Subject: 48 V battery charger for our radio racks

Hello,

We run radio sites, each with a 48 V bank of 24 lead-acid cells. We need a mains battery charger that bolts into the same rack as the radios and keeps the bank charged without attention. We expect to take 1,500 a year.

The bank wants 2.4 V a cell for boost and 2.3 V a cell for float, with at least 9 A available continuously. Some sites earth the plus pole and others the minus. The battery cables end in M6 ring lugs up to 3 mm thick. Mains is anything from 90 to 264 V, through a standard 10 A cord for an IEC 60320 C14 inlet. The cord must not work loose.

The rack is 19 inch to EIA-310, with 2U free. The opening between the posts is 450 mm, the fixing holes are 465.1 ±1.6 mm apart, and the screws are M6. The charger hangs from the front posts alone, with no shelf. It may reach 370 mm behind the posts, terminals included but cables and plugs not. One person fits it, so please stay under 7.5 kg.

Solid doors close the front and rear of the rack, so cooling air can only come and go at the sides or the top. The sides are open and we leave one unit free above. The air in the rack reaches 40 °C. If the cooling fails, the charger must stop by itself. No opening may let a 12 mm finger reach anything live or moving (IP20).

Technicians must be able to read battery voltage and charging current at the front without a hand-held instrument. They need to see at a glance whether the bank is on boost or float, and the voltage must still show when the mains is off.

Regards,
Site power manager

# The design

## What the bank and the rack ask for

24 cells need 57.6 V on boost and 55.2 V on float. I set the current at 10.5 A, above the 9 A asked, so the output is 57.6 × 10.5 = 605 W. At about 89% efficiency the charger draws 680 W and 75 W becomes heat.

At 90 V that is 680 / 90 = 7.6 A, if the current follows the voltage. The cord carries 10 A.

The unit hangs by its ears. With 6.8 kg centred about 155 mm back, the moment is 66.7 N × 0.155 m = 10.3 N m.

## Choices that settle the layout

| Question | Taken | Rejected, and why |
|---|---|---|
| Conversion | Switching converter, ferrite transformer of 230 g | A 50 Hz transformer for 600 W weighs 5 kg or more; with about 4 kg of tray and cover it breaks the 7.5 kg limit |
| Mains input | Boost stage that draws a sine current | Plain rectifier and capacitor: at a power factor near 0.65 it draws 11.6 A at 90 V, too much for the cord |
| Cooling | One 60 mm fan | Still air: at 5 W/m²K the mains heat sink would rise 37 / (0.065 × 5) = 114 K |
| Housing of the converter | Closed module inside the tray | Boards loose in the tray: air spreads over about 25,000 mm² instead of the module's 176 × 65.5 = 11,500 mm² |
| Module's direction | Crosswise, 303 mm long | Front to back: even at the full 370 mm, about 18 mm is left at each end, and the air must turn twice because the doors block front and rear |
| Display | Moving-coil meter | Digital display: needs a supply of its own from the battery when the mains is off |

## Air from right to left

Carrying 75 W at a 15 K rise takes 75 / (1.2 × 1005 × 0.015) = 4.1 l/s. The fan is rated at 32 CFM, or 15 l/s, in free air.

Air enters the tray's right side and passes a foam frame into the module. It runs along the heat sink fins and leaves through the fan into the left compartment, then out by the left and top slots. The foam is 10 mm thick and squeezed to 7 mm, so the module draws little warm air from the tray.

The module's 20 inlet slots are grouped in front of the two sinks and the transformer. The foam hides 1.2 mm of each slot's outer end, which leaves about 1,900 mm² and 2.2 m/s at 4.1 l/s.

The mains sink carries 12 W from the bridge, 21 W from three MOSFETs and 4 W from the boost diode. It has 0.065 m² of surface. At 16 W/m²K it rises 37 / (0.065 × 16) = 36 K above the air along it. At 4.1 l/s that air is on average 7.5 K warmer than the rack's, so the sink reaches 40 + 7.5 + 36 = 84 °C. The output sink carries 14 W. A thermostat on each stops the converter, as when the fan stalls. One that opens at 85 °C would be too close to 84 °C and could stop a sound charger, so these open at 100 °C, give or take 5 K. In still air the mains sink would head for 40 + 114 = 154 °C, so a stall at full load still opens them. Below 60 / 114, or about half, of the 37 W the sink never reaches 100 °C, so on float the charger may run on with a stalled fan. That misses the brief: the fan must become one with a speed signal, on a third lead to the control card, which then stops the converter.

The bridge runs hottest. Its 12 W cross about 1 K/W inside it and 0.83 K/W in the pad, taken as 0.5 mm at 1 W/mK under 30 × 20 mm. That puts its junction 12 × 1.83 = 22 K above the sink, or at 127 °C when the sink is at 105 °C. Silicon bears 150 °C.

## Keeping mains, battery and earth apart

The boost stage feeds 390 V to a two-switch converter. With 31 : 12 turns the secondary gives 390 × 12 / 31 = 151 V, so boost needs a duty of 57.6 / 151 = 0.38. That is below the one half this circuit allows.

Each sink has one unpierced silicone pad, because spring clips hold the semiconductors from above the pad and no screw passes through it. The mains sink is earthed.

The output floats, so either pole may be earthed. Each battery pole is a brass M6 stud in an insulating bush. The stud's hexagon is keyed in the inner cap, so tightening the cable cannot turn it. Both lugs are clamped on brass, not through plastic. With washer, spring washer and nut on, 5.8 mm of thread is left for the cable lug. Silicone boots cover the studs.

## Reading boost from float

The meter takes 1 mA at full scale, so 60 kΩ in series gives 60 V. Boost and float differ by 2.4 V, which is 3.6° of the 90° swing, or 2.1 mm at the scale's 34 mm radius. Current is read across a 5 mΩ shunt, with ranges of 15 and 30 A. A three-position selector picks volts or either current range.

The 2.1 mm tells boost from float only once the voltage has settled; while it still rises towards boost, the current must be read too. So the control card makes the front lamp blink once a second on boost and shine steadily on float. A printed label of 40 × 16 mm under the lamp says which is which.

## Hanging 6.8 kg from two ears

The 10.3 N m acts over the 44.45 mm between the rack screws, which gives 116 N a side. From panel screw to rack screw is 29.4 mm. Taken as a cantilever, half the panel's height less its 5 mm screw hole bends at 3,410 / (39 × 3² / 6) = 58 MPa. 5052-H32 yields near 190 MPa.

Tray and cover are 1.5 mm steel. At 2 mm they would add 1.3 kg and take the unit to 8.1 kg.

## Pieces, materials and processes at 1,500 a year

| Piece | Material | Process and what it asks |
|---|---|---|
| Tray | Steel DC01, 1.5 mm, zinc and yellow passivate | Turret punch and brake: one thickness, one bend radius, tapped collars for M3 |
| Cover | Same | Turret punch and one bend: all 218 slots 25.4 × 4 mm, from one tool; a 14 mm lip stiffens the front edge |
| Front panel | Aluminium 5052-H32, 3 mm, black powder coat | Laser cut and engraved: cut-outs leave room for the coat |
| Module case and lid | Aluminium 5052-H32, 1.5 mm | Turret punch and brake, from the same sheet |
| Two heat sinks | Aluminium 6063-T6 | One extrusion sawn to 170 and 80 mm, drilled and tapped |
| Three boards | FR4 | Etched, placed and soldered |
| Insulator, pads, labels | Polycarbonate, silicone, polyester | Die cut |

Bought parts include the meter, rocker switch, selector, knob, lamp, inlet, fan, semiconductors, clips, magnetics, terminals, foam, clinch hardware, screws and the cable tie for the cord. The rocker has two poles of 16 A, so it breaks both line and neutral.

## From bare tray to closed charger

1. Press nuts, pilot pins and the earth stud into the tray. Fit inlet, probe socket, battery terminals and cable saddles.
2. Clip the semiconductors to their padded sinks, and screw the sinks to the power board from below. Add magnetics and control card, then solder and test.
3. Fit insulator, fan and board in the module case, close the lid with the leads hanging out, and stick on the foam frame.
4. Lower the module, slide it right to squeeze the foam, and drop it over the two pilot pins. They hold it against the foam while four M4 screws go in from below.
5. Join the battery leads. Build up the front panel, with the label under its lamp, screw it on and connect it.
6. Fit boots, cover and labels.

## Check against the brief

| Target | Verdict |
|---|---|
| 24 cells, 57.6 and 55.2 V, 9 A or more, without attention | Designed for 10.5 A, with a microcontroller on the control card that changes from boost to float; to be tested |
| 90 to 264 V on a 10 A cord | 7.6 A at 90 V by calculation; to be tested |
| Either pole earthed | Met: both studs insulated |
| M6 lugs up to 3 mm | Met: 5.8 mm free |
| Cord must not work loose | Provided for: two holes in the rear wall leave a 6.6 mm web for a cable tie, which is packed with the charger and which the fitter must put on; that the tied cord keeps the plug in the inlet isn't shown and needs a pull test |
| 19 inch, 2U, 450 mm opening | Met: panel 482.6 × 88.1 mm, body 432 mm, open slots for the hole tolerance |
| Hangs from the front posts | Panel 58 MPa; the tray's front flanges to be load tested |
| 370 mm behind the posts | Met: 330.5 mm over the boots |
| Under 7.5 kg | About 6.8 kg: tray 2.6, cover 1.3, panel 0.3, case and lid 0.7, sinks 0.4, the rest 1.5; to be weighed |
| Air by sides and top, 40 °C | Path met; sink at 84 °C to be tested |
| Stops if cooling fails | Missed below about half the full heat, until the fan's speed signal is added; above it a stall opens the mains sink's thermostat at 100 °C, to be tested |
| IP20 | Met: vents 4 mm wide, fan guard holes 5 mm, sleeves of the battery boots 11 mm inside, with the cable in them |
| Voltage and current read at the front | Met: ranges of 60 V, 15 A and 30 A |
| Boost and float told apart at a glance | Met: the front lamp blinks on boost and shines steadily on float, and the label under it says so |
| Voltage shown with mains off | Met, at a drain of about 0.9 mA |

Weak spots, of which the first and the last stay open:

- There is one fan, so a stall stops charging at full load. On float the charger may run on, and the stall go unnoticed until the next boost, so the fan has to be changed before release.
- The fuses lie under both cover and lid.
- A bank that is swapped and reversed with the mains on blows a fuse.
- The output diodes may see about 330 V of their 400 V. This is an estimate, to be measured on the first sample; if they see more, a snubber or diodes of a higher voltage must go in.

design.py (build123d, millimetres) builds the pieces and their assembly, and ends with product, the parts list, where each made piece names the folder of its shop programs. Its other words: bodies: what moves as one, the first standing still; joins: how the copies of a body hold; joints: a tree, each at 0 in the pose drawn; holds_by: the pair that keeps a setting, or hand, or load; flexible: thin and springy; stops: copies that meet at the end of a range; cables: drawn only; order: each copy with the way it comes from, and how far; show: about six seconds of the product at work; stands: false if it is held, hung or bolted down; mounted: what a wall, door or bench holds; yearly: how many are made in a year; spec: the ratings, loads, sizes and flows of such a product; tools: tool points with their payload. Part 1 of 2:

FILE: design.py
"""Rack-mount battery charger, 19 inch 2U: mains in, 55.2 V 10.5 A out, with a volt and ampere meter."""
from math import cos, radians, sin, sqrt
from build123d import *

# Front panel; its ears mate with EIA-310 rack posts
PANEL_W, PANEL_H, PANEL_T, PANEL_R = 482.6, 88.1, 3, 1
MID_Z = PANEL_H / 2
RACK_X, RACK_SLOT = 465.1 / 2, 7
SLOT_X = RACK_X - 1.5  # the slots run on inward, for posts that stand 1.6 closer
RACK_Z = (MID_Z - 44.45 / 2, MID_Z + 44.45 / 2)
PANEL_SCREWS = [(x, z) for x in (-203.2, 203.2) for z in RACK_Z]
PANEL_HOLE, METER_STUD_HOLE = 5, 3.8  # with room for the powder coat, as in all cut-outs
SNAP_GRIP = PANEL_T + 0.3  # snap-in parts catch behind the sheet and both its coats
LAMP, LAMP_HOLE = (-168, 64), 6.7
LEGEND, LEGEND_AT = (40, 16), (LAMP[0], 48)  # label under the lamp
ROCKER, ROCKER_CUT, ROCKER_TILT = (-120.5, 47), (27.5, 22.5), 8
ROCKER_TABS = (6, 5.5)
METER, METER_W, METER_H, METER_D, METER_HOLE = (-12, MID_Z), 70, 60, 14, 51
METER_STUDS = [(x, y) for x in (-24, 24) for y in (-24, 24)]
METER_POSTS, METER_BACK = [(-12, 0), (12, 0)], 29
DIAL_Z, BAND_H, METER_WALL, PIVOT, SWING, TICKS = 4, 24, 1.5, (0, -16), 90, 31
DIAL_PEGS, COVER_BARBS = [(-24, -12), (24, -12)], [(s * (METER_W / 2 - METER_WALL), 12, 2.6) for s in (-1, 1)]
PANEL_EARTH = (METER[0] - 31, METER[1] - 13)  # flush stud under the meter's rim
KNOB, SELECTOR_HOLE, SELECTOR_FLAT = (76, 40), 9.9, 4.45
PEG, PEG_HOLE, BUSH_WASHER = (0, -7.8), 2.5, 0.5  # the selector's anti-turn peg and lock washer, under the knob
KNOB_D, KNOB_H, KNOB_GAP = 19, 16, 1
STEP, MARK_R, MARK_W, MARK_DEPTH = 30, (10, 20), 0.6, 0.3
SELECTOR_LUGS = [(4, 180)] + [(11, i * STEP) for i in range(3)]  # radius and angle
SHAFT_FLAT, SET_SCREW_Z = 2.4, 10  # quarter-inch shaft

# Tray and cover
BODY_W, DEPTH, FLOOR_Z, RIM_Z = 432, 305, 1, 86
TRAY_T, COVER_T = 1.5, 1.5
RIM, FRONT_FLANGE, FRONT_LIP, FLANGE_GAP = 16, 22, 12, 1
COVER_LIP, COVER_GAP = 14, 0.5  # the cover's front edge is folded down behind the panel
FLANGE_TOP = RIM_Z + COVER_T - COVER_LIP - COVER_GAP
VENT_L, VENT_W, VENT_Y = 25.4, 4, 155
FIELD_X, FIELD_PITCH, FIELD_COUNT = 128, (34, 16), (4, 16)
SIDE_PITCH, SIDE_COUNT, SIDE_Z = 9.5, 27, (23, 61)  # the left side mirrors the right
REAR_BEND, REAR_RELIEF = BODY_W - 2 * (RIM + FLANGE_GAP), 6  # the rear wall is bent between the side rims
SCREW_IN, CSK_D, CSK_HOLE = 8.5, 6, 3.8
CSK_DEPTH = (CSK_D - CSK_HOLE) / 2
SIDE_SCREWS = [(s * (BODY_W / 2 - SCREW_IN), y) for s in (-1, 1) for y in (42, 148, 254)]
REAR_SCREWS = [(x, DEPTH - SCREW_IN) for x in (-166, 0, 166)]
COVER_SCREWS = SIDE_SCREWS + REAR_SCREWS
LABEL_T, NOTICE, NOTICE_Y, WARNING, WARNING_Y = 0.2, (98, 42), 255, (54, 38), 207
COLLAR_H, CLINCH_HOLE, M3_CLEAR, M4_CLEAR = 1.3, 5.4, 3.4, 4.5
SEAT_D, SEAT_H = 14, 3  # embosses under the module
EARTH, STUD_D, STUD_L, LUG_T, LUG_REACH = (-195, 270), 4, 16, 0.8, 20
INLET, INLET_CUT = (-165, MID_Z), (27.5, 20)  # IEC 60320 C14
INLET_SCREWS = [(INLET[0] + x, INLET[1]) for x in (-20, 20)]
INLET_PINS = [(7, -2, 12), (-7, -2, 12), (0, 2, 15)]  # from outside: neutral right, line left, the longer earth pin above
CORD_TIE = [(INLET[0] + 45, MID_Z + z) for z in (-6, 6)]  # the mains cord is tied to the web between two holes
PROBE, PROBE_HOLE = (70, MID_Z), 8.2
TERMINALS, TERMINAL_HOLE, BUSH_D, BUSH_T, CAP_T = [(125, MID_Z), (170, MID_Z)], 10.2, 20, 4, 6.5  # M6 battery studs
BOLT_OUT, BOLT_HEX, BOLT_IN = 33, 8, 12  # outer thread, hexagon collar, inner thread
M6_NUT, M6_WASHER, M3_WASHER = 5.2, 1.6, 0.8
MAINS_X, SIGNAL_X, FRONT_Y, REAR_Y, LANE_Z = -165, -135, 58, 277, 8  # the harness's lanes on the floor
SADDLES = [(MAINS_X, 100, 0), (MAINS_X, 205, 0), (SIGNAL_X, 160, 0), (-65, FRONT_Y, 90), (-65, REAR_Y, 90), (30, REAR_Y, 90)]

# Charger module
CASE_L, CASE_W, CASE_H, CASE_T, CASE_FLANGE = 303, 179, 67, 1.5, 17
SEAL_W, SEAL_T, SEAL_GAP = 8, 10, 7  # foam between the module and the right wall, so that it draws no warm air
CASE = Vector(BODY_W / 2 - TRAY_T - SEAL_GAP - CASE_L / 2, 160, FLOOR_Z + TRAY_T + SEAT_H)
CASE_NUTS = [(x, y) for x in (-130, 106) for y in (-45, 45)]
PILOTS, PILOT_HOLE = [(-135, y) for y in (-75, 75)], 4.3  # two pins in the tray hold the module against its seal
CORNER_GAP, CORNER_RELIEF = 0.3, 6.5  # the corners are closed above the bends
CASE_EARTH = (-55, 50)  # stud in the fan's wall
LID_W = CASE_W + 2 * (CASE_FLANGE - CASE_T)
LID_SCREWS = [(x, s * (LID_W / 2 - 6)) for s in (-1, 1) for x in (-135, 0, 135)]
GRILLE_PITCH, GRILLE_Z = 6, (21, 49)
GRILLES = [(4, -69), (2, 15), (4, 69)]  # slots and middle: aimed at the mains sink, the transformer and the output sink
FAN_Z, FAN_T, FAN_BORE, FAN_SCREW_HOLE = 34, 25, 57.5, 5.4
FAN_HOLES = [(x, y) for x in (-25, 25) for y in (-25, 25)]  # 60 mm fan
GUARD_AF, GUARD_PITCH = 5, 6.5
GROMMETS, GROMMET_HOLE = [(-59, 19), (64, 19), (56, 44)], 13  # mains, battery, signals
STANDOFF_H, STANDOFF_HOLE, FILM_T = 10, 4.2, 0.5

# Boards, in their own coordinates
PCB_T, PCB_HOLE = 1.6, 3.2
BOARD_L, BOARD_W = 260, 170
BOARD_AT = Vector(-114, -BOARD_W / 2, STANDOFF_H)  # in the case
BOARD_HOLES = [(6, 6), (66, 6), (254, 6), (26, 100), (120, 110), (254, 110), (6, 164), (105, 164), (254, 164)]
EARTHED_HOLES = [BOARD_HOLES[i] for i in (2, 3, 8)]
STANDOFFS = [(BOARD_AT.X + x, BOARD_AT.Y + y) for x, y in BOARD_HOLES]
SINK_WALL, SINK_W, FIN_T, FIN_PITCH, FINS = 5, 29, 2, 7.5, 7
SINK_LIFT, FOOT_Y, FOOT_W = 3, -8, 8  # the foot keeps the earthed wall off the live pads
CHIP_Z, CLIP_Z, BOND_Z = [SINK_LIFT + FIN_T / 2 + (gap + 0.5) * FIN_PITCH for gap in (2, 4, 5)]  # screws end between two fins
CHIP_T, PAD_T, PAD_H, PAD_Z = 5, 0.5, 32, 17  # one unpierced pad lies behind all parts of a sink, and their leads
CLIP_W, CLIP_T = 10, 0.8
MAINS_SINK = {"at": (160, 28), "turn": 0, "length": 170, "feet": (-75, 0, 75), "bonds": [(-79, BOND_Z)],
              "chips": {"D1": -65, "Q1": -25, "D2": -2, "SW1": 15, "Q3": 32, "Q2": 68}}
OUTPUT_SINK = {"at": (205, 142), "turn": 180, "length": 80, "feet": (-30, 30), "bonds": [],
               "chips": {"D6": -27, "SW2": -11.5, "D7": 4}}
WOUND = {"L1": (26, 62), "L2": (109, 71), "T1": (222, 100), "L3": (167, 127)}
HEADER, CARD_L, CARD_H, CARD_PIN_Y = (102, 124), 56, 44, 4
CARD_PINS = [((i - 4.5) * 2.54, 0) for i in range(10)]
LEADS = {  # lead diameter and places, in the order of the pin numbers
    "bridge": (1.1, [(x, 2.9) for x in (12.5, 2.5, -5, -12.5)]),
    "mosfet": (1.2, [(x, 2.4) for x in (5.45, 0, -5.45)]),
    "diode": (1.2, [(x, 2.4) for x in (5.45, -5.45)]),
    "thermostat": (0.9, [(x, 2.4) for x in (2.54, -2.54)]),
    "filter": (1.2, [(10, -5), (10, 5), (-10, -5), (-10, 5)]),
    "choke": (1.8, [(-15, 0), (15, 0)]),
    "transformer": (1, [(s * (i - 4.5) * 5.08, -s * 20.32) for s in (1, -1) for i in range(10)]),  # ETD49 former
    "header": (0.7, CARD_PINS)}
LEAD_PLAY, LEAD_L = 0.3, 3
KIND = {"D1": "bridge", "Q1": "mosfet", "Q2": "mosfet", "Q3": "mosfet", "D2": "diode", "D6": "diode", "D7": "diode",
        "SW1": "thermostat", "SW2": "thermostat", "L1": "filter", "L2": "choke", "L3": "choke", "T1": "transformer", "J7": "header"}
SOCKETS = {"J1": (7, 29.5), "J2": (7, 152.5), "J3": (6, 119), "J4": (18, 119), "J5": (30, 119), "J6": (12, 130)}  # pin 1
METER_BOARD, POST_HOLE, SENSE_SOCKET, RANGE_SOCKET = (60, 44), 4.3, (8, -14), (-17, -14)
TERMINAL_PITCH, SOCKET_PITCH, SOCKET_H = 7.5, 2.5, 6

# Die-cut films: size, middle, holes, thickness
INSULATOR = ((BOARD_L + 2, BOARD_W + 2), (BOARD_AT.X + BOARD_L / 2, 0),
             [(x, y, 5) for x, y in STANDOFFS] + [(x, y, 10) for x, y in CASE_NUTS if x > BOARD_AT.X], FILM_T)
MAINS_PAD, OUTPUT_PAD = [((sink["length"], PAD_H), (0, PAD_Z), [], PAD_T) for sink in (MAINS_SINK, OUTPUT_SINK)]
NOTICE_LABEL, WARNING_LABEL = (NOTICE, (0, 0), [], LABEL_T), (WARNING, (0, 0), [], LABEL_T)
LAMP_LABEL = (LEGEND, (0, 0), [], LABEL_T)

UP = (Align.CENTER, Align.CENTER, Align.MIN)
DOWN = (Align.CENTER, Align.CENTER, Align.MAX)
FRONT, REAR, LEFT, FLIP = Rot(90, 0, 0), Rot(0, 0, 180) * Rot(90, 0, 0), Rot(0, 0, -90) * Rot(90, 0, 0), Rot(180, 0, 0)


def spread(pitch, count, middle=0):
    return [middle + (i - (count - 1) / 2) * pitch for i in range(count)]


def polar(radius, angle):
    """A point at an angle clockwise from twelve o'clock."""
    return radius * sin(radians(angle)), radius * cos(radians(angle))


def sink_place(sink):
    return Location((*sink["at"], PCB_T), sink["turn"])


def sink_screws(sink):
    return [(x, CLIP_Z) for x in sink["chips"].values()] + sink["bonds"]


SINKS = (MAINS_SINK, OUTPUT_SINK)
PLACE = {ref: sink_place(sink) * Pos(x, PAD_T) for sink in SINKS for ref, x in sink["chips"].items()}
PLACE |= {ref: Pos(*at, PCB_T) for ref, at in {**WOUND, "J7": HEADER}.items()}
FEET = [tuple((sink_place(sink) * Pos(x, FOOT_Y)).position)[:2] for sink in SINKS for x in sink["feet"]]
CLIPS = [sink_place(sink) * Pos(x, 0, CLIP_Z) for sink in SINKS for x in sink["chips"].values()]
VENT_GRIDS = [(spread(FIELD_PITCH[0], FIELD_COUNT[0] - less, side * FIELD_X), spread(FIELD_PITCH[1], FIELD_COUNT[1] - less, VENT_Y))
              for side in (-1, 1) for less in (0, 1)]
GUARD_ROWS = [(spread(GUARD_PITCH, 9 - abs(row)), FAN_Z + row * GUARD_PITCH * sqrt(3) / 2) for row in range(-4, 5)]
NEAR, FAR = MARK_R
MARKS = [[polar(NEAR, 0), polar(FAR + 1, 0)],  # volts, then the bracket of the two ampere ranges
         [polar(NEAR, STEP), polar(FAR, STEP), polar(FAR + 4, 1.5 * STEP), polar(FAR, 2 * STEP), polar(NEAR, 2 * STEP)],
         [polar(FAR + 4, 1.5 * STEP), polar(FAR + 9, 1.5 * STEP)]]


# ---------------------------------------------------------------- sheet metal
def flange(at, out, up, width, reach, t):
    """A square bend of inner radius t that starts at a point of the outer face, and the leg that follows it."""
    with BuildPart() as leg:
        with BuildSketch(Plane(at, x_dir=out, z_dir=Vector(out).cross(Vector(up)))):
            with BuildLine():
                RadiusArc((0, 0), (2 * t, 2 * t), -2 * t)
                Polyline((2 * t, 2 * t), (2 * t, reach), (t, reach), (t, 2 * t))
                RadiusArc((t, 2 * t), (0, t), t)
                Line((0, t), (0, 0))
            make_face()
        extrude(amount=width / 2, both=True)
    return leg.part


def collar(t):
    """An extruded collar, tapped M3, below a sheet whose outer face is z = 0."""
    with BuildPart() as ring:
        Cylinder((3 + t) / 2, t + COLLAR_H, align=DOWN)
    return ring.part


def make_front_panel():
    with BuildPart() as panel:
        with BuildSketch(Plane.XZ):
            with Locations((0, MID_Z)):
                RectangleRounded(PANEL_W, PANEL_H, PANEL_R)
            with Locations([(x, z) for x in (-PANEL_W / 2, PANEL_W / 2) for z in RACK_Z]):
                SlotCenterToCenter(PANEL_W - 2 * SLOT_X, RACK_SLOT, mode=Mode.SUBTRACT)
            with Locations(PANEL_SCREWS):
                Circle(PANEL_HOLE / 2, mode=Mode.SUBTRACT)
            with Locations(LAMP):
                Circle(LAMP_HOLE / 2, mode=Mode.SUBTRACT)
            with Locations(PANEL_EARTH):
                Circle(STUD_D / 2, mode=Mode.SUBTRACT)
            with Locations(ROCKER):
                Rectangle(*ROCKER_CUT, mode=Mode.SUBTRACT)
            with Locations(METER):
                Circle(METER_HOLE / 2, mode=Mode.SUBTRACT)
                with Locations(METER_STUDS):
                    Circle(METER_STUD_HOLE / 2, mode=Mode.SUBTRACT)
            with Locations(KNOB):  # a D hole and a peg keep the selector from turning
                Circle(SELECTOR_HOLE / 2, mode=Mode.SUBTRACT)
                with Locations((0, -SELECTOR_FLAT - 1)):
                    Rectangle(SELECTOR_HOLE, 2)
                with Locations(PEG):
                    Circle(PEG_HOLE / 2, mode=Mode.SUBTRACT)
        extrude(amount=-PANEL_T)
        with BuildSketch(Plane.XZ.shift_origin((KNOB[0], 0, KNOB[1]))):  # the selector's index marks
            for mark in MARKS:
                for a, b in zip(mark, mark[1:]):
                    SlotCenterPoint((Vector(a) + Vector(b)) / 2, b, MARK_W)
        extrude(amount=-MARK_DEPTH, mode=Mode.SUBTRACT)
    return panel.part


def make_tray():
    t, bend = TRAY_T, 2 * TRAY_T
    height, flange_h = RIM_Z - FLOOR_Z, FLANGE_TOP - FLOOR_Z - bend
    width, depth, mid_y = BODY_W - 2 * bend, DEPTH - PANEL_T - 2 * bend, (DEPTH + PANEL_T) / 2
    with BuildPart() as tray:
        with Locations((0, mid_y, FLOOR_Z)):
            Box(width, depth, t, align=UP)
        for s in (-1, 1):
            add(flange((s * width / 2, mid_y, FLOOR_Z), (s, 0, 0), (0, 0, 1), depth, height - bend, t))
            add(flange((s * BODY_W / 2, mid_y, RIM_Z - bend), (0, 0, 1), (-s, 0, 0), depth - 2 * FLANGE_GAP, RIM, t))
            add(flange((s * BODY_W / 2, PANEL_T + bend, FLANGE_TOP - flange_h / 2), (0, -1, 0), (-s, 0, 0), flange_h, FRONT_FLANGE, t))
        add(flange((0, DEPTH - bend, FLOOR_Z), (0, 1, 0), (0, 0, 1), REAR_BEND, REAR_RELIEF, t))
        with Locations((0, DEPTH - t / 2, FLOOR_Z + REAR_RELIEF)):
            Box(width, t, height - bend - REAR_RELIEF, align=UP)
        add(flange((0, DEPTH, RIM_Z - bend), (0, 0, 1), (0, -1, 0), REAR_BEND, RIM, t))
        add(flange((0, PANEL_T + bend, FLOOR_Z), (0, -1, 0), (0, 0, 1), BODY_W - 2 * (FRONT_FLANGE + FLANGE_GAP), FRONT_LIP, t))
        with Locations([(CASE.X + x, CASE.Y + y, FLOOR_Z) for x, y in CASE_NUTS]):  # seats that sink the screw heads
            with Locations((0, 0, t)):
                Cone(SEAT_D / 2 + SEAT_H, SEAT_D / 2, SEAT_H, align=UP)
            Cone(SEAT_D / 2 + SEAT_H, SEAT_D / 2, SEAT_H, align=UP, mode=Mode.SUBTRACT)
            Cylinder(M4_CLEAR / 2, SEAT_H + t, align=UP, mode=Mode.SUBTRACT)
        with Locations((*EARTH, FLOOR_Z), *[(CASE.X + x, CASE.Y + y, FLOOR_Z) for x, y in PILOTS]):
            Cylinder(STUD_D / 2, t, align=UP, mode=Mode.SUBTRACT)
        with Locations([Pos(x, y, RIM_Z) for x, y in COVER_SCREWS] + [Pos(x, DEPTH, z) * REAR for x, z in INLET_SCREWS]):
            add(collar(t))
            Cylinder(1.5, t + COLLAR_H, align=DOWN, mode=Mode.SUBTRACT)
        with BuildSketch(Plane.YZ):
            with Locations([(y, z) for y in spread(SIDE_PITCH, SIDE_COUNT, VENT_Y) for z in SIDE_Z]):
                SlotOverall(VENT_L, VENT_W, rotation=90)
        extrude(amount=BODY_W / 2, both=True, mode=Mode.SUBTRACT)
        with BuildSketch(Plane.XZ.offset(-PANEL_T)):
            with Locations(PANEL_SCREWS):
                Circle(CLINCH_HOLE / 2)
        extrude(amount=-t, mode=Mode.SUBTRACT)
        with BuildSketch(Plane.XZ.offset(-DEPTH)):
            with Locations(INLET):
                Rectangle(*INLET_CUT)
            with Locations(CORD_TIE):
                Circle(CLINCH_HOLE / 2)
            with Locations(PROBE):
                Circle(PROBE_HOLE / 2)
            with Locations(TERMINALS):
                Rectangle(TERMINAL_HOLE, TERMINAL_HOLE)
        extrude(amount=t, mode=Mode.SUBTRACT)
    return tray.part


def make_cover():
    front = PANEL_T + COVER_GAP + 2 * COVER_T
    with BuildPart() as cover:
        with BuildSketch():
            with Locations((0, (DEPTH + front) / 2)):
                Rectangle(BODY_W, DEPTH - front)
            with Locations([(x, y) for xs, ys in VENT_GRIDS for x in xs for y in ys]):
                SlotOverall(VENT_L, VENT_W, mode=Mode.SUBTRACT)
        extrude(amount=COVER_T)
        add(flange((0, front, COVER_T), (0, -1, 0), (0, 0, -1), BODY_W, COVER_LIP, COVER_T))
        with Locations([(x, y, COVER_T) for x, y in COVER_SCREWS]):
            CounterSinkHole(CSK_HOLE / 2, CSK_D / 2, counter_sink_angle=90)
    return cover.part

def make_module_case():
    t, bend = CASE_T, 2 * CASE_T
    length, width = CASE_L - 2 * bend, CASE_W - 2 * bend
    with BuildPart() as case:
        Box(length, width, t, align=UP)
        for s in (-1, 1):
            add(flange((s * length / 2, 0, 0), (s, 0, 0), (0, 0, 1), width, CORNER_RELIEF, t))
            with Locations((s * (CASE_L - t) / 2, 0, CORNER_RELIEF)):
                Box(t, CASE_W - 2 * (t + CORNER_GAP), CASE_H - CORNER_RELIEF, align=UP)
            add(flange((0, s * width / 2, 0), (0, s, 0), (0, 0, 1), length, CORNER_RELIEF, t))
            with Locations((0, s * (CASE_W - t) / 2, CORNER_RELIEF)):
                Box(CASE_L, t, CASE_H - bend - CORNER_RELIEF, align=UP)
            add(flange((0, s * (CASE_W / 2 - t), CASE_H - bend), (0, 0, 1), (0, s, 0), CASE_L, CASE_FLANGE, t))
        with Locations([(x, y, CASE_H) for x, y in LID_SCREWS]):
            add(collar(t))
            Cylinder(1.5, t + COLLAR_H, align=DOWN, mode=Mode.SUBTRACT)
        with BuildSketch():
            with Locations(STANDOFFS):
                Circle(STANDOFF_HOLE / 2)
            with Locations(CASE_NUTS):
                Circle(CLINCH_HOLE / 2)
            with Locations(PILOTS):
                Circle(PILOT_HOLE / 2)
        extrude(amount=t, mode=Mode.SUBTRACT)
        with BuildSketch(Plane.YZ.offset(CASE_L / 2)):  # air inlet
            with Locations([(y, z) for grille in GRILLES for y in spread(GRILLE_PITCH, *grille) for z in GRILLE_Z]):
                SlotOverall(VENT_L, VENT_W, rotation=90)
        extrude(amount=-t, mode=Mode.SUBTRACT)
        with BuildSketch(Plane.YZ.offset(-CASE_L / 2)):  # fan guard and cable holes
            with Locations([(y, z) for row, z in GUARD_ROWS for y in row]):
                RegularPolygon(GUARD_AF / 2, 6, major_radius=False, rotation=90)
            with Locations([(y, FAN_Z + z) for y, z in FAN_HOLES]):
                Circle(FAN_SCREW_HOLE / 2)
            with Locations(CASE_EARTH):
                Circle(STUD_D / 2)
            with Locations(GROMMETS):
                Circle(GROMMET_HOLE / 2)
        extrude(amount=t, mode=Mode.SUBTRACT)
    return case.part


def make_module_lid():
    with BuildPart() as lid:
        with BuildSketch():
            Rectangle(CASE_L, LID_W)
            with Locations(LID_SCREWS):
                Circle(M3_CLEAR / 2, mode=Mode.SUBTRACT)
        extrude(amount=CASE_T)
    return lid.part


# ---------------------------------------------------------------- heat sinks
def sink_section():
    with BuildSketch() as section:
        with Locations((0, SINK_LIFT)):
            Rectangle(SINK_WALL, (FINS - 1) * FIN_PITCH + FIN_T, align=(Align.MAX, Align.MIN))
        with Locations([(0, SINK_LIFT + i * FIN_PITCH) for i in range(FINS)]):
            Rectangle(SINK_W, FIN_T, align=(Align.MAX, Align.MIN))
        with Locations((FOOT_Y, 0)):
            Rectangle(FOOT_W, SINK_LIFT, align=(Align.CENTER, Align.MIN))
        fillet(section.vertices(), 0.8)
    return section.sketch

def heat_sink(sink):
    with BuildPart() as body:
        with BuildSketch(Plane.YZ):
            add(sink_section())
        extrude(amount=sink["length"] / 2, both=True)
        with Locations([Pos(x, 0, z) * REAR for x, z in sink_screws(sink)]):
            Cylinder(1.5, SINK_WALL, align=DOWN, mode=Mode.SUBTRACT)
        with Locations([(x, FOOT_Y) for x in sink["feet"]]):
            Cylinder(1.5, SINK_LIFT + FIN_T, align=UP, mode=Mode.SUBTRACT)
    return body.part


def make_mains_heat_sink():
    return heat_sink(MAINS_SINK)


def make_output_heat_sink():
    return heat_sink(OUTPUT_SINK)


# ---------------------------------------------------------------- die-cut films
def film(size, middle, holes, t):
    with BuildPart() as sheet:
        with BuildSketch():
            with Locations(middle):
                RectangleRounded(*size, 2)
            for x, y, d in holes:
                with Locations((x, y)):
                    Circle(d / 2, mode=Mode.SUBTRACT)
        extrude(amount=t)
    return sheet.part


def make_insulator():
    return film(*INSULATOR)


def make_mains_thermal_pad():
    return film(*MAINS_PAD)


def make_output_thermal_pad():
    return film(*OUTPUT_PAD)


def make_notice_label():
    return film(*NOTICE_LABEL)


def make_warning_label():
    return film(*WARNING_LABEL)


def make_lamp_label():
    return film(*LAMP_LABEL)


# ---------------------------------------------------------------- circuit boards
def make_power_board():
    with BuildPart() as board:
        with BuildSketch():
            Rectangle(BOARD_L, BOARD_W, align=Align.MIN)
            with Locations(BOARD_HOLES + FEET):
                Circle(PCB_HOLE / 2, mode=Mode.SUBTRACT)
            for ref, kind in KIND.items():
                d, leads = LEADS[kind]
                with Locations(Pos(0, 0, -PCB_T) * PLACE[ref]), Locations(leads):
                    Circle((d + LEAD_PLAY) / 2, mode=Mode.SUBTRACT)
        extrude(amount=PCB_T)
    return board.part


def make_control_card():
    with BuildPart() as card:
        with BuildSketch():
            with Locations((0, CARD_H / 2 - CARD_PIN_Y)):
                Rectangle(CARD_L, CARD_H)
            with Locations(CARD_PINS):
                Circle((LEADS["header"][0] + LEAD_PLAY) / 2, mode=Mode.SUBTRACT)
        extrude(amount=PCB_T)
    return card.part


def make_meter_board():
    with BuildPart() as board:
        with BuildSketch():
            Rectangle(*METER_BOARD)
            with Locations(METER_POSTS):
                Circle(POST_HOLE / 2, mode=Mode.SUBTRACT)
        extrude(amount=PCB_T)
    return board.part


# ---------------------------------------------------------------- bought parts on the power board
def leads(kind, height):
    """Pins through the board, under shoulders that seat on it."""
    d, places = LEADS[kind]
    with BuildPart() as pins:
        with Locations(places):
            Cylinder(d / 2, LEAD_L, align=DOWN)
            Box(d + 1, d, height, align=UP)
    return pins.part


def semiconductor(kind, width, thick, height, hole_down):
    foot = CHIP_Z + hole_down - height
    with BuildPart() as chip:
        with Locations((0, thick / 2, foot)):
            Box(width, thick, height, align=UP)
        with Locations(Pos(0, 0, CHIP_Z) * REAR):
            Cylinder(1.75, thick, align=UP, mode=Mode.SUBTRACT)
        add(leads(kind, foot))
    return chip.part


def make_bridge_rectifier():
    return semiconductor("bridge", 30, CHIP_T, 20, 5)


def make_mosfet():
    return semiconductor("mosfet", 15.9, CHIP_T, 21, 6.2)


def make_diode():
    return semiconductor("diode", 15.9, CHIP_T, 21, 6.2)


def make_thermostat():  # its thin tab isn't drawn
    return semiconductor("thermostat", 10, CHIP_T, 19, 3)


def make_chip_clip():
    """Screwed to the sink above the pad; its nose presses on the middle of the package."""
    face = PAD_T + CHIP_T
    with BuildPart() as clip:
        with BuildSketch(Plane.YZ):
            with BuildLine():
                FilletPolyline((0, 4), (0, -4), (face + 3, -8), (face - 0.4, -20), (face + 1, -23), radius=2)
                offset(amount=CLIP_T, side=Side.LEFT)
            make_face()
        extrude(amount=CLIP_W / 2, both=True)
        with Locations(REAR):
            Cylinder(M3_CLEAR / 2, CLIP_T, align=UP, mode=Mode.SUBTRACT)
    return clip.part


def toroid(kind, d, thick):
    with BuildPart() as coil:
        with BuildSketch(Plane.XZ):
            with Locations((0, 2 + d / 2)):
                Circle(d / 2)
                Circle(d / 6, mode=Mode.SUBTRACT)
        extrude(amount=thick / 2, both=True)
        fillet(coil.edges().filter_by(GeomType.CIRCLE), d / 8)
        Box(0.85 * d, thick - 2, 4, align=UP)  # the base seats on the board and takes a knock off the leads
        add(leads(kind, 1))
    return coil.part


def make_filter_choke():
    return toroid("filter", 30, 15)


def make_choke():
    return toroid("choke", 42, 19)


def make_transformer():
    with BuildPart() as transformer:
        with Locations((0, 0, 23)):
            Box(49, 49, 16.5)
            Cylinder(18, 33, rotation=(90, 0, 0))
        with Locations([(0, y, 1) for y in (-20.5, 20.5)]):
            Box(52, 8, 14, align=UP)
        add(leads("transformer", 1))
    return transformer.part


def make_card_header():
    d = LEADS["header"][0]
    with BuildPart() as header:
        Box(25.4, 2.5, 2.5, align=UP)
        with Locations(CARD_PINS):
            Cylinder(d / 2, LEAD_L, align=DOWN)
            Box(d + 0.1, d + 0.1, CARD_PIN_Y + d, align=UP)
            with Locations(Pos(0, 0, CARD_PIN_Y) * REAR):
                Cylinder(d / 2, 1.25 + LEAD_L, align=UP)
    return header.part


# ---------------------------------------------------------------- bought panel parts, z out of the panel
def turned(*profile):
    with BuildPart() as body:
        with BuildSketch(Plane.XZ):
            Polygon(*profile, align=None)
        revolve(axis=Axis.Z)
    return body.part


def make_meter_body():
    band, wall = BAND_H - METER_H / 2, METER_WALL
    with BuildPart() as body:
        with BuildSketch():
            RectangleRounded(METER_W, METER_H, 1.5)
        extrude(amount=METER_D)
        with Locations((0, band, wall)):  # the clear cover sits above the band
            Box(METER_W, METER_H, METER_D, align=(Align.CENTER, Align.MIN, Align.MIN), mode=Mode.SUBTRACT)
        Box(METER_W - 2 * wall, METER_H - 2 * wall, METER_D - wall, align=UP, mode=Mode.SUBTRACT)
        Box(METER_W - 2 * wall, METER_H - 2 * wall, DIAL_Z, align=UP)
        with Locations(COVER_BARBS):
            Box(1, 10.4, 1, mode=Mode.SUBTRACT)
        with Locations([(x, y, DIAL_Z) for x, y in DIAL_PEGS]):
            Cylinder(1, 1.5, align=UP)
        with Locations([(x, band - 4, METER_D) for x in (-29, 29)]):
            Cylinder(1.8, 0.8, align=DOWN, mode=Mode.SUBTRACT)
        with Locations((0, PIVOT[1] - 4, METER_D)):  # zero screw
            Cylinder(2.8, 0.6, align=UP)
            with Locations((0, 0, 0.6)):
                Box(5.6, 0.8, 1, align=DOWN, mode=Mode.SUBTRACT)
        with Locations((*PIVOT, DIAL_Z)):
            Cylinder(0.8, 3, align=DOWN, mode=Mode.SUBTRACT)
            for s in (-1, 1):  # stop pins
                with Locations(Rot(0, 0, s * SWING / 2) * Pos(-s * 0.9, 7)):
                    Cylinder(0.5, 3, align=UP)
        Cylinder(METER_HOLE / 2 - 0.5, METER_BACK - 3, align=DOWN)
        with Locations(METER_STUDS):
            Cylinder(1.5, 10, align=DOWN)
        with Locations(METER_POSTS):
            Cylinder(4, METER_BACK, align=DOWN)
            Cylinder(2, METER_BACK + 8, align=DOWN)
    return body.part


def make_meter_dial():
    with BuildPart() as dial:
        with BuildSketch():
            with Locations((0, PIVOT[1])):
                Rectangle(METER_W - 4, METER_H / 2 - PIVOT[1] - 2, align=(Align.CENTER, Align.MIN))
                Circle(9, mode=Mode.SUBTRACT)
            with Locations(DIAL_PEGS):
                Circle(1, mode=Mode.SUBTRACT)
        extrude(amount=0.6)
        with BuildSketch(Plane((*PIVOT, 0.6))):
            for i, angle in enumerate(spread(SWING / (TICKS - 1), TICKS)):
                with Locations(Rot(0, 0, angle) * Pos(0, 34)):
                    Rectangle(0.5, 3 if i % 5 else 5.5, align=(Align.CENTER, Align.MIN))
        extrude(amount=-0.3, mode=Mode.SUBTRACT)
    return dial.part


def make_meter_cover():
    with BuildPart() as cover:
        with BuildSketch(Plane.XY.offset(METER_WALL)):
            RectangleRounded(METER_W, METER_H, 1.5)
        extrude(amount=METER_D - METER_WALL)
        Box(METER_W - 2 * METER_WALL, METER_H - 2 * METER_WALL, METER_D - METER_WALL, align=UP, mode=Mode.SUBTRACT)
        with Locations(COVER_BARBS):
            Box(0.8, 10, 1)
        split(bisect_by=Plane.ZX.offset(BAND_H - METER_H / 2))
    return cover.part


def make_meter_pointer():
    with BuildPart() as pointer:
        with BuildSketch(Plane.XY.offset(1.8)):
            Circle(2.5)
            Rectangle(0.8, 37, align=(Align.CENTER, Align.MIN))
        extrude(amount=0.6)
        with Locations((0, 0, 1.8)):
            Cylinder(0.75, 4.8, align=DOWN)
    return pointer.part


def make_rocker_body():
    width, height = ROCKER_CUT[0] - 0.4, ROCKER_CUT[1] - 0.4
    with BuildPart() as body:
        with BuildSketch():
            RectangleRounded(30, 26, 1.5)
        extrude(amount=2.2, taper=10)
        Box(width, height, 18, align=DOWN)
        with BuildSketch(Plane.XZ):  # barbs behind the panel
            for s in (-1, 1):
                Polygon(*[(s * (width / 2 + x), -SNAP_GRIP - z) for x, z in ((0, 0), (0.7, 0), (0, 6))][::-s], align=None)
        extrude(amount=4, both=True)
        with Locations((0, 0, -4)):
            Box(24.8, 20, 7, align=UP, mode=Mode.SUBTRACT)
        Cylinder(1.05, height, rotation=(90, 0, 0), mode=Mode.SUBTRACT)
        with Locations((0, 0, -18)), GridLocations(2 * ROCKER_TABS[0], 2 * ROCKER_TABS[1], 2, 2):
            Box(0.8, 6.3, 9, align=DOWN)
    return body.part


def make_rocker_paddle():
    keel = -4 / cos(radians(ROCKER_TILT))
    heel = keel + 11 * sin(radians(ROCKER_TILT)) / cos(radians(ROCKER_TILT))
    with BuildPart() as paddle:
        with BuildSketch(Plane.XZ):
            with BuildLine():
                Polyline((-11.5, 5.7), (-11, heel), (0, keel), (11, heel), (11.5, 5.7))
                ThreePointArc((11.5, 5.7), (0, 4.3), (-11.5, 5.7))
            make_face()
        extrude(amount=9.8, both=True)
        Cylinder(1, 22, rotation=(90, 0, 0))
    return paddle.part


def make_selector_body():
    with BuildPart() as body:
        Cylinder(4.75, 8, align=UP)
        split(bisect_by=Plane.ZX.offset(0.2 - SELECTOR_FLAT))
        Cylinder(13, 14, align=DOWN)
        with Locations(PEG):
            Cylinder(PEG_HOLE / 2 - 0.15, PANEL_T - 0.5, align=UP)
        with Locations((0, 0, -9)):
            Cylinder(3.2, 17, align=UP, mode=Mode.SUBTRACT)
        with BuildSketch(Plane.XY.offset(-6)):  # the stop tab's track
            with PolarLocations(0, 3, start_angle=0, angular_range=-2 * STEP, endpoint=True):
                Rectangle(2, 7, align=(Align.CENTER, Align.MIN))
            Polygon((0, 0), polar(8.2, 2 * STEP), polar(8.2, 0), align=None)
        extrude(amount=2.2, mode=Mode.SUBTRACT)
        with Locations([(*polar(r, a), -14) for r, a in SELECTOR_LUGS]):
            Cylinder(0.8, 7, align=DOWN)
    return body.part


def make_selector_shaft():
    with BuildPart() as shaft:
        with Locations((0, 0, -9)):
            Cylinder(3.15, 26, align=UP)
        with Locations((0, -SHAFT_FLAT, 9)):
            Box(7, 2, 9, align=(Align.CENTER, Align.MAX, Align.MIN), mode=Mode.SUBTRACT)
        with Locations((0, 0, -5.9)):
            Box(2, 6.5, 2, align=(Align.CENTER, Align.MIN, Align.MIN))
    return shaft.part


def make_knob():
    with BuildPart() as knob:
        with BuildSketch():
            Rectangle(8.4, KNOB_D + 1)
        extrude(amount=KNOB_H, taper=3)
        add(turned((0, 0), (KNOB_D / 2, 0), (KNOB_D / 2, KNOB_H - 1), (KNOB_D / 2 - 1, KNOB_H), (0, KNOB_H)), mode=Mode.INTERSECT)
        add(turned((0, 0), (KNOB_D / 2, 0), (KNOB_D / 2, 4), (KNOB_D / 2 - 1.5, 5.6), (0, 5.6)))
        with Locations((0, 0, KNOB_H - 0.3), (0, KNOB_D / 2 - 0.7, 7)):  # index line
            Box(0.8, 10, 10, align=(Align.CENTER, Align.MIN, Align.MIN), mode=Mode.SUBTRACT)
        Cylinder(7.7, 4.4, align=UP, mode=Mode.SUBTRACT)
        Cylinder(3.175, 14, align=UP, mode=Mode.SUBTRACT)
        with Locations(Pos(0, 0, SET_SCREW_Z) * FRONT):
            Cylinder(1.5, 10, align=UP, mode=Mode.SUBTRACT)
    return knob.part


def make_lamp_holder():
    return turned((2.5, 1), (3.2, 1), (3.9, 0), (3.15, 0), (3.15, -SNAP_GRIP), (3.7, -SNAP_GRIP), (3.1, -4.5), (2.5, -4.5))


def make_lamp():
    with BuildPart() as led:
        Cylinder(2.5, 8.6, align=UP)
        fillet(led.edges().sort_by(Axis.Z)[-1], 2.45)
        Cylinder(2.9, 1, align=UP)
        Box(3, 0.5, 4, align=DOWN)
    return led.part


def make_mains_inlet():
    with BuildPart() as inlet:
        with BuildSketch():
            RectangleRounded(50, 22.5, 5)
            with Locations([(x - INLET[0], 0) for x, _ in INLET_SCREWS]):
                Circle(M3_CLEAR / 2, mode=Mode.SUBTRACT)
        extrude(amount=3)
        Box(INLET_CUT[0] - 0.4, INLET_CUT[1] - 0.4, 17, align=DOWN)
        with BuildSketch(Plane.XY.offset(3)) as recess:
            Rectangle(24.25, 16.3)
            chamfer(recess.vertices().group_by(Axis.Y)[-1], 4.5)
        extrude(amount=-17, mode=Mode.SUBTRACT)
        for x, y, length in INLET_PINS:
            with Locations((x, y, -14)):
                Box(2, 4, length, align=UP)
                Box(0.8, 6.3, 12, align=DOWN)
    return inlet.part


def make_terminal_bush():
    with BuildPart() as bush:
        Cylinder(BUSH_D / 2, BUSH_T, align=UP)
        Box(TERMINAL_HOLE - 0.2, TERMINAL_HOLE - 0.2, TRAY_T + 2.5, align=DOWN)
        Hole(3.1)
    return bush.part


def make_terminal_cap():
    """Keyed on the bush's square neck; its hexagon keeps the bolt's collar from turning."""
    with BuildPart() as cap:
        Cone(BUSH_D / 2, BUSH_D / 2 - 1, CAP_T + 4, align=UP)
        Box(TERMINAL_HOLE, TERMINAL_HOLE, 3, align=UP, mode=Mode.SUBTRACT)
        with BuildSketch(Plane.XY.offset(CAP_T)):
            RegularPolygon(5.1, 6, major_radius=False)
        extrude(amount=4, mode=Mode.SUBTRACT)
        Hole(3.1)
    return cap.part


def make_terminal_boot():
    """Stretched over the bush; its sleeve covers the lug and the end of the battery cable."""
    r, height, sleeve = BUSH_D / 2 - 0.6, 27, Pos(0, 0, 14) * FRONT
    with BuildPart() as boot:
        Cylinder(r + 1.5, height + 1.5, align=UP)
        fillet(boot.edges().sort_by(Axis.Z)[-1], 3)
        with Locations(sleeve):
            Cylinder(7, 32, align=UP)
            Cylinder(5.5, 32, align=UP, mode=Mode.SUBTRACT)
        Cylinder(r, height, align=UP, mode=Mode.SUBTRACT)
    return boot.part


def make_probe_socket():
    return turned((0, -13), (3.25, -13), (3.25, -8), (4, -8), (4, 0), (5, 0), (5, 2), (2.8, 2), (2.8, -7), (1, -7), (1, 1), (0, 1))


def make_grommet():
    r = GROMMET_HOLE / 2
    return turned((4.5, 2), (r + 1, 2), (r + 1.5, 0), (r, 0), (r, -CASE_T), (r + 0.8, -CASE_T), (r - 0.5, -CASE_T - 2), (4.5, -CASE_T - 2))


def make_air_seal():
    with BuildPart() as seal:
        with BuildSketch(Plane.YZ):
            with Locations((0, CASE_H / 2 + CASE_T)):
                Rectangle(CASE_W, CASE_H)
            offset(amount=-SEAL_W, mode=Mode.SUBTRACT)
        extrude(amount=SEAL_GAP)  # as fitted: the tray's wall squeezes it by 30%
    return seal.part


def make_saddle():
    with BuildPart() as saddle:
        Box(19, 19, 1.5, align=UP)
        with BuildSketch(Plane.XZ):
            with Locations((0, LANE_Z - FLOOR_Z - TRAY_T)):
                RectangleRounded(17, 11, 3)
                RectangleRounded(14, 8, 1.5, mode=Mode.SUBTRACT)
        extrude(amount=2.5, both=True)
    return saddle.part


def make_fan_frame():
    with BuildPart() as frame:
        with BuildSketch():
            RectangleRounded(60, 60, 4)
            Circle(FAN_BORE / 2, mode=Mode.SUBTRACT)
            with Locations(FAN_HOLES):
                Circle(2.15, mode=Mode.SUBTRACT)
        extrude(amount=-FAN_T)
        with BuildSketch():
            Circle(13)
            with PolarLocations(0, 2, start_angle=45, angular_range=180):
                Rectangle(FAN_BORE + 1, 2.5)
        extrude(amount=-3)
        Cylinder(1.5, 18, align=DOWN)
    return frame.part


def make_fan_rotor():
    with BuildPart() as rotor:
        with Locations((0, 0, -14)), PolarLocations(20, 7):
            Box(18, 20, 1, rotation=(45, 0, 0))
        Cylinder(FAN_BORE / 2 - 0.8, FAN_T, align=DOWN, mode=Mode.INTERSECT)
        with Locations((0, 0, -4)):
            Cylinder(13, 20, align=DOWN)
        Cylinder(1.55, 18, align=DOWN, mode=Mode.SUBTRACT)
    return rotor.part

# ---------------------------------------------------------------- fasteners
def cross_recess(size, depth):
    with BuildPart() as recess:
        with PolarLocations(0, 2, angular_range=180):
            Box(size, size / 4, depth, align=DOWN)
        Cone(size / 5, size / 2, depth, align=DOWN, mode=Mode.INTERSECT)
    return recess.part


def pan_screw(d, length):
    r, k = {3: (2.8, 2.4), 4: (4, 3.1), 4.8: (4.55, 4)}[d]
    with BuildPart() as screw:
        Cylinder(r, k, align=UP)
        fillet(screw.edges().sort_by(Axis.Z)[-1], 0.55 * k)
        Cylinder(d / 2, length, align=DOWN)
        with Locations((0, 0, k)):
            add(cross_recess(d, 0.65 * k), mode=Mode.SUBTRACT)
    return screw.part


def make_cover_screw():
    with BuildPart() as screw:
        add(turned((0, 0), (CSK_D / 2, 0), (CSK_HOLE / 2, -CSK_DEPTH), (1.5, -CSK_DEPTH), (1.5, -6), (0, -6)))
        add(cross_recess(3.2, 1.5), mode=Mode.SUBTRACT)
    return screw.part


def nut(d, flats, height):
    with BuildPart() as body:
        with BuildSketch():
            RegularPolygon(flats / 2, 6, major_radius=False)
            Circle(d / 2, mode=Mode.SUBTRACT)
        extrude(amount=height)
    return body.part


def ring(bore, outside, height):
    return turned((bore / 2, 0), (outside / 2, 0), (outside / 2, height), (bore / 2, height))


def make_terminal_bolt():
    with BuildPart() as bolt:
        with BuildSketch():
            RegularPolygon(5, 6, major_radius=False)
        extrude(amount=BOLT_HEX)
        Cylinder(3, BOLT_HEX + BOLT_IN, align=UP)
        Cylinder(3, BOLT_OUT, align=DOWN)
    return bolt.part


def make_clinch_nut():
    return turned((2, -0.9), (CLINCH_HOLE / 2, -0.9), (CLINCH_HOLE / 2, 0), (3.95, 0), (3.95, 2), (2, 2))


def make_earth_stud():
    return turned((0, 0), (STUD_D / 2, 0), (STUD_D / 2, STUD_L), (0, STUD_L))


def make_pilot_pin():
    r, knurl = STUD_D / 2, 0.1  # its flush head isn't drawn
    return turned((0, 0), (r + knurl, 0), (r + knurl, TRAY_T), (r, TRAY_T), (r, 7), (r - 0.7, 8), (0, 8))


def make_set_screw():
    return turned((0, 0), (1.5, 0), (1.5, -5.6), (1.1, -6), (0, -6))


def ring_lug(bore, outside):
    with BuildPart() as lug:
        with BuildSketch():
            Circle(outside / 2)
            Rectangle(12, 4, align=(Align.MIN, Align.CENTER))
            Circle(bore / 2, mode=Mode.SUBTRACT)
        extrude(amount=LUG_T)
        with Locations((LUG_REACH - 5, 0, 2.4)):
            Cylinder(2.3, 10, rotation=(0, 90, 0))
    return lug.part


# ---------------------------------------------------------------- places
def on_panel(at, out=0):
    return Pos(at[0], -out, at[1]) * FRONT


def on_rear(at, out=0):
    return Pos(at[0], DEPTH + out, at[1]) * REAR


IN_CASE = Pos(CASE)
ON_BOARD = IN_CASE * Pos(BOARD_AT)
ON_FAN_WALL = IN_CASE * Pos(-CASE_L / 2, 0, 0) * LEFT
ON_FAN = ON_FAN_WALL * Pos(0, FAN_Z, -CASE_T)
ON_METER_BOARD = Pos(METER[0], METER_BACK, METER[1]) * REAR
ON_SELECTOR = on_panel(KNOB, -PANEL_T)
ON_EARTH = Pos(*EARTH, FLOOR_Z + TRAY_T)
ON_PANEL_EARTH = on_panel(PANEL_EARTH, -PANEL_T) * FLIP * Rot(0, 0, 180)
ON_CASE_EARTH = ON_FAN_WALL * Pos(-CASE_EARTH[0], CASE_EARTH[1], -CASE_T) * FLIP
ON_SINK_BOND = ON_BOARD * sink_place(MAINS_SINK) * Pos(MAINS_SINK["bonds"][0][0], 0, BOND_Z) * REAR

EARTH_LUGS = [stud * Location((0, 0, 1 + 4 * level), turn) for stud, level, turn in (  # each under a nut of its own
    (ON_EARTH, 0, 0), (ON_EARTH, 1, -90), (ON_PANEL_EARTH, 0, 0),  # from the inlet; both ends of the panel's bond
    (ON_EARTH, 2, -45), (ON_CASE_EARTH, 0, 45), (ON_CASE_EARTH, 1, 0))]  # both ends of the module's bond; on to the mains sink
SINK_LUG = ON_SINK_BOND * Pos(0, 0, M3_WASHER)
COVER_Z, CAP_SEAT = RIM_Z + COVER_T, -TRAY_T - CAP_T
INSIDE, LUG_SEAT = CAP_SEAT - BOLT_HEX, BUSH_T + M6_WASHER + M6_NUT  # both lugs are clamped on brass, not through plastic
LUG_SEATS = [on_rear(at, LUG_SEAT) for at in TERMINALS] + [on_rear(at, INSIDE - LUG_T) * FLIP for at in TERMINALS]

if __name__ == "__main__":
    front_panel, tray, cover = make_front_panel(), make_tray(), make_cover()
    m3x6, m3x8, m4x6, m4x8, fan_screw = [pan_screw(*size) for size in ((3, 6), (3, 8), (4, 6), (4, 8), (4.8, 9.5))]
    m3_nut, m4_nut, m6_nut = nut(3, 5.5, 2.4), nut(4, 7, 3.2), nut(6, 10, M6_NUT)
    m4_washer, m6_washer, spring_washer = ring(4.3, 9, 0.8), ring(6.4, 12, M6_WASHER), ring(6.1, 11.8, M6_WASHER)
    saddle, pilot_pin, boot, lock_washer = make_saddle(), make_pilot_pin(), make_terminal_boot(), ring(3.2, 6, M3_WASHER)
    clinch_nut, standoff, cover_screw = make_clinch_nut(), ring(3, STANDOFF_HOLE, STANDOFF_H), make_cover_screw()
    mosfet, diode, choke, thermostat, clip = make_mosfet(), make_diode(), make_choke(), make_thermostat(), make_chip_clip()
    bush, cap, bolt, grommet, terminal_lug = make_terminal_bush(), make_terminal_cap(), make_terminal_bolt(), make_grommet(), ring_lug(6.4, 12)
    earth_stud, toothed_washer, earth_lug = make_earth_stud(), ring(4.3, 8, 1), ring_lug(4.3, 8)
    bush_seats = [on_rear(at, BUSH_T) for at in TERMINALS]
    assembly = Compound(children=[
        Location() * tray,  # Tray-1
        Location() * front_panel,  # Front panel-1
        Pos(0, 0, RIM_Z) * cover,  # Cover-1
        Pos(0, NOTICE_Y, COVER_Z) * make_notice_label(),  # Notice label-1
        Pos(0, WARNING_Y, COVER_Z) * make_warning_label(),  # Warning label-1
        on_panel(LEGEND_AT) * make_lamp_label(),  # Lamp label-1
        *[Pos(x, y, COVER_Z) * cover_screw for x, y in COVER_SCREWS],  # Cover screw
        *[on_panel(at) * m4x8 for at in PANEL_SCREWS],  # Panel screw
        *[on_panel(at, -PANEL_T - TRAY_T) * FLIP * clinch_nut for at in PANEL_SCREWS],  # Panel nut
        on_panel(METER) * make_meter_body(),  # Meter body-1
        on_panel(METER, DIAL_Z) * make_meter_dial(),  # Meter dial-1
        on_panel(METER) * make_meter_cover(),  # Meter cover-1
        on_panel(METER, DIAL_Z) * Location(PIVOT, SWING / 2) * make_meter_pointer(),  # Meter pointer-1
        *[on_panel(METER, -PANEL_T) * Pos(at) * FLIP * m3_nut for at in METER_STUDS],  # Meter nut
        ON_METER_BOARD * make_meter_board(),  # Meter board-1
        *[ON_METER_BOARD * Pos(*at, PCB_T) * m4_washer for at in METER_POSTS],  # Post washer
        *[ON_METER_BOARD * Pos(*at, PCB_T + 0.8) * m4_nut for at in METER_POSTS],  # Post nut
        on_panel(ROCKER) * make_rocker_body(),  # Rocker switch-1
        on_panel(ROCKER) * Rot(0, -ROCKER_TILT, 0) * make_rocker_paddle(),  # Rocker paddle-1
        on_panel(LAMP) * make_lamp_holder(),  # Lamp holder-1
        on_panel(LAMP, -5.5) * make_lamp(),  # Lamp-1
        ON_SELECTOR * make_selector_body(),  # Selector switch-1
        ON_SELECTOR * make_selector_shaft(),  # Selector shaft-1
        on_panel(KNOB) * ring(9.6, 12.7, BUSH_WASHER),  # Selector washer-1
        on_panel(KNOB, BUSH_WASHER) * nut(9.5, 12.7, 2.3),  # Selector nut-1
        on_panel(KNOB, KNOB_GAP) * make_knob(),  # Knob-1
        on_panel(KNOB, KNOB_GAP + SET_SCREW_Z) * FRONT * Pos(0, 0, SHAFT_FLAT + 6) * make_set_screw(),  # Set screw-1
        on_rear(INLET) * make_mains_inlet(),  # Mains inlet-1
        *[on_rear(at, 3) * m3x8 for at in INLET_SCREWS],  # Inlet screw
        on_rear(PROBE) * make_probe_socket(),  # Probe socket-1
        on_rear(PROBE, -TRAY_T) * FLIP * nut(8, 13, 4),  # Socket nut-1
        on_rear(TERMINALS[0]) * bush,  # Plus bush-1
        on_rear(TERMINALS[1]) * bush,  # Minus bush-1
        *[on_rear(at, -TRAY_T) * FLIP * cap for at in TERMINALS],  # Terminal cap
        *[on_rear(at, INSIDE) * FLIP * terminal_lug for at in TERMINALS],  # Terminal lug
        *[on_rear(at, CAP_SEAT) * FLIP * bolt for at in TERMINALS],  # Terminal bolt
        *[place * m6_washer for place in bush_seats + LUG_SEATS],  # Terminal washer
        *[place * Pos(0, 0, M6_WASHER) * spring_washer for place in LUG_SEATS],  # Spring washer
        *[place * Pos(0, 0, n * M6_WASHER) * m6_nut for n, seats in ((1, bush_seats), (2, LUG_SEATS)) for place in seats],  # Terminal nut
        on_rear(TERMINALS[0]) * boot,  # Plus boot-1
        on_rear(TERMINALS[1]) * boot,  # Minus boot-1
        *[Location((x, y, FLOOR_Z + TRAY_T), turn) * saddle for x, y, turn in SADDLES],  # Cable saddle
        *[Pos(CASE.X + x, CASE.Y + y, FLOOR_Z) * pilot_pin for x, y in PILOTS],  # Pilot pin
        *[place * Pos(0, 0, -t) * earth_stud for place, t in ((ON_EARTH, TRAY_T), (ON_PANEL_EARTH, PANEL_T), (ON_CASE_EARTH, CASE_T))],  # Earth stud
        *[place * toothed_washer for place in (ON_EARTH, ON_PANEL_EARTH, ON_CASE_EARTH)],  # Toothed washer
        *[place * earth_lug for place in EARTH_LUGS],  # Earth lug
        *[place * Pos(0, 0, LUG_T) * m4_nut for place in EARTH_LUGS],  # Earth nut
        IN_CASE * make_module_case(),  # Module case-1
        IN_CASE * Pos(0, 0, CASE_H) * make_module_lid(),  # Module lid-1
        *[IN_CASE * Pos(*at, CASE_H + CASE_T) * m3x6 for at in LID_SCREWS],  # Lid screw
        *[IN_CASE * Pos(*at, CASE_T) * clinch_nut for at in CASE_NUTS],  # Case nut
        *[IN_CASE * Pos(*at, -TRAY_T) * FLIP * m4x6 for at in CASE_NUTS],  # Case screw
        *[IN_CASE * Pos(at) * standoff for at in STANDOFFS],  # Standoff
        IN_CASE * Pos(0, 0, CASE_T) * make_insulator(),  # Insulator-1
        IN_CASE * Pos(CASE_L / 2, 0) * make_air_seal(),  # Air seal-1
        *[ON_FAN_WALL * Pos(-y, z) * grommet for y, z in GROMMETS],  # Grommet
        ON_FAN * make_fan_frame(),  # Fan-1
        ON_FAN * make_fan_rotor(),  # Fan rotor-1
        *[ON_FAN * Pos(*at, CASE_T) * fan_screw for at in FAN_HOLES],  # Fan screw
        ON_BOARD * make_power_board(),  # Power board-1
        *[ON_BOARD * Pos(*at, PCB_T + M3_WASHER * (at in EARTHED_HOLES)) * m3x6 for at in BOARD_HOLES],  # Board screw
        *[place * lock_washer for place in [ON_SINK_BOND] + [ON_BOARD * Pos(*at, PCB_T) for at in EARTHED_HOLES]],  # Lock washer
        SINK_LUG * ring_lug(3.2, 6.5),  # Sink lug-1
        SINK_LUG * Pos(0, 0, LUG_T) * m3x6,  # Bond screw-1
        ON_BOARD * sink_place(MAINS_SINK) * make_mains_heat_sink(),  # Mains heat sink-1
        ON_BOARD * sink_place(OUTPUT_SINK) * make_output_heat_sink(),  # Output heat sink-1
        *[ON_BOARD * Pos(at) * FLIP * m3x8 for at in FEET],  # Foot screw
        ON_BOARD * PLACE["D1"] * make_bridge_rectifier(),  # Bridge rectifier-1
        *[ON_BOARD * PLACE[ref] * mosfet for ref in ("Q1", "Q2", "Q3")],  # MOSFET
        ON_BOARD * PLACE["D2"] * diode,  # Boost diode-1
        *[ON_BOARD * PLACE[ref] * diode for ref in ("D6", "D7")],  # Output diode
        *[ON_BOARD * PLACE[ref] * thermostat for ref in ("SW1", "SW2")],  # Thermostat
        ON_BOARD * sink_place(MAINS_SINK) * REAR * make_mains_thermal_pad(),  # Mains thermal pad-1
        ON_BOARD * sink_place(OUTPUT_SINK) * REAR * make_output_thermal_pad(),  # Output thermal pad-1
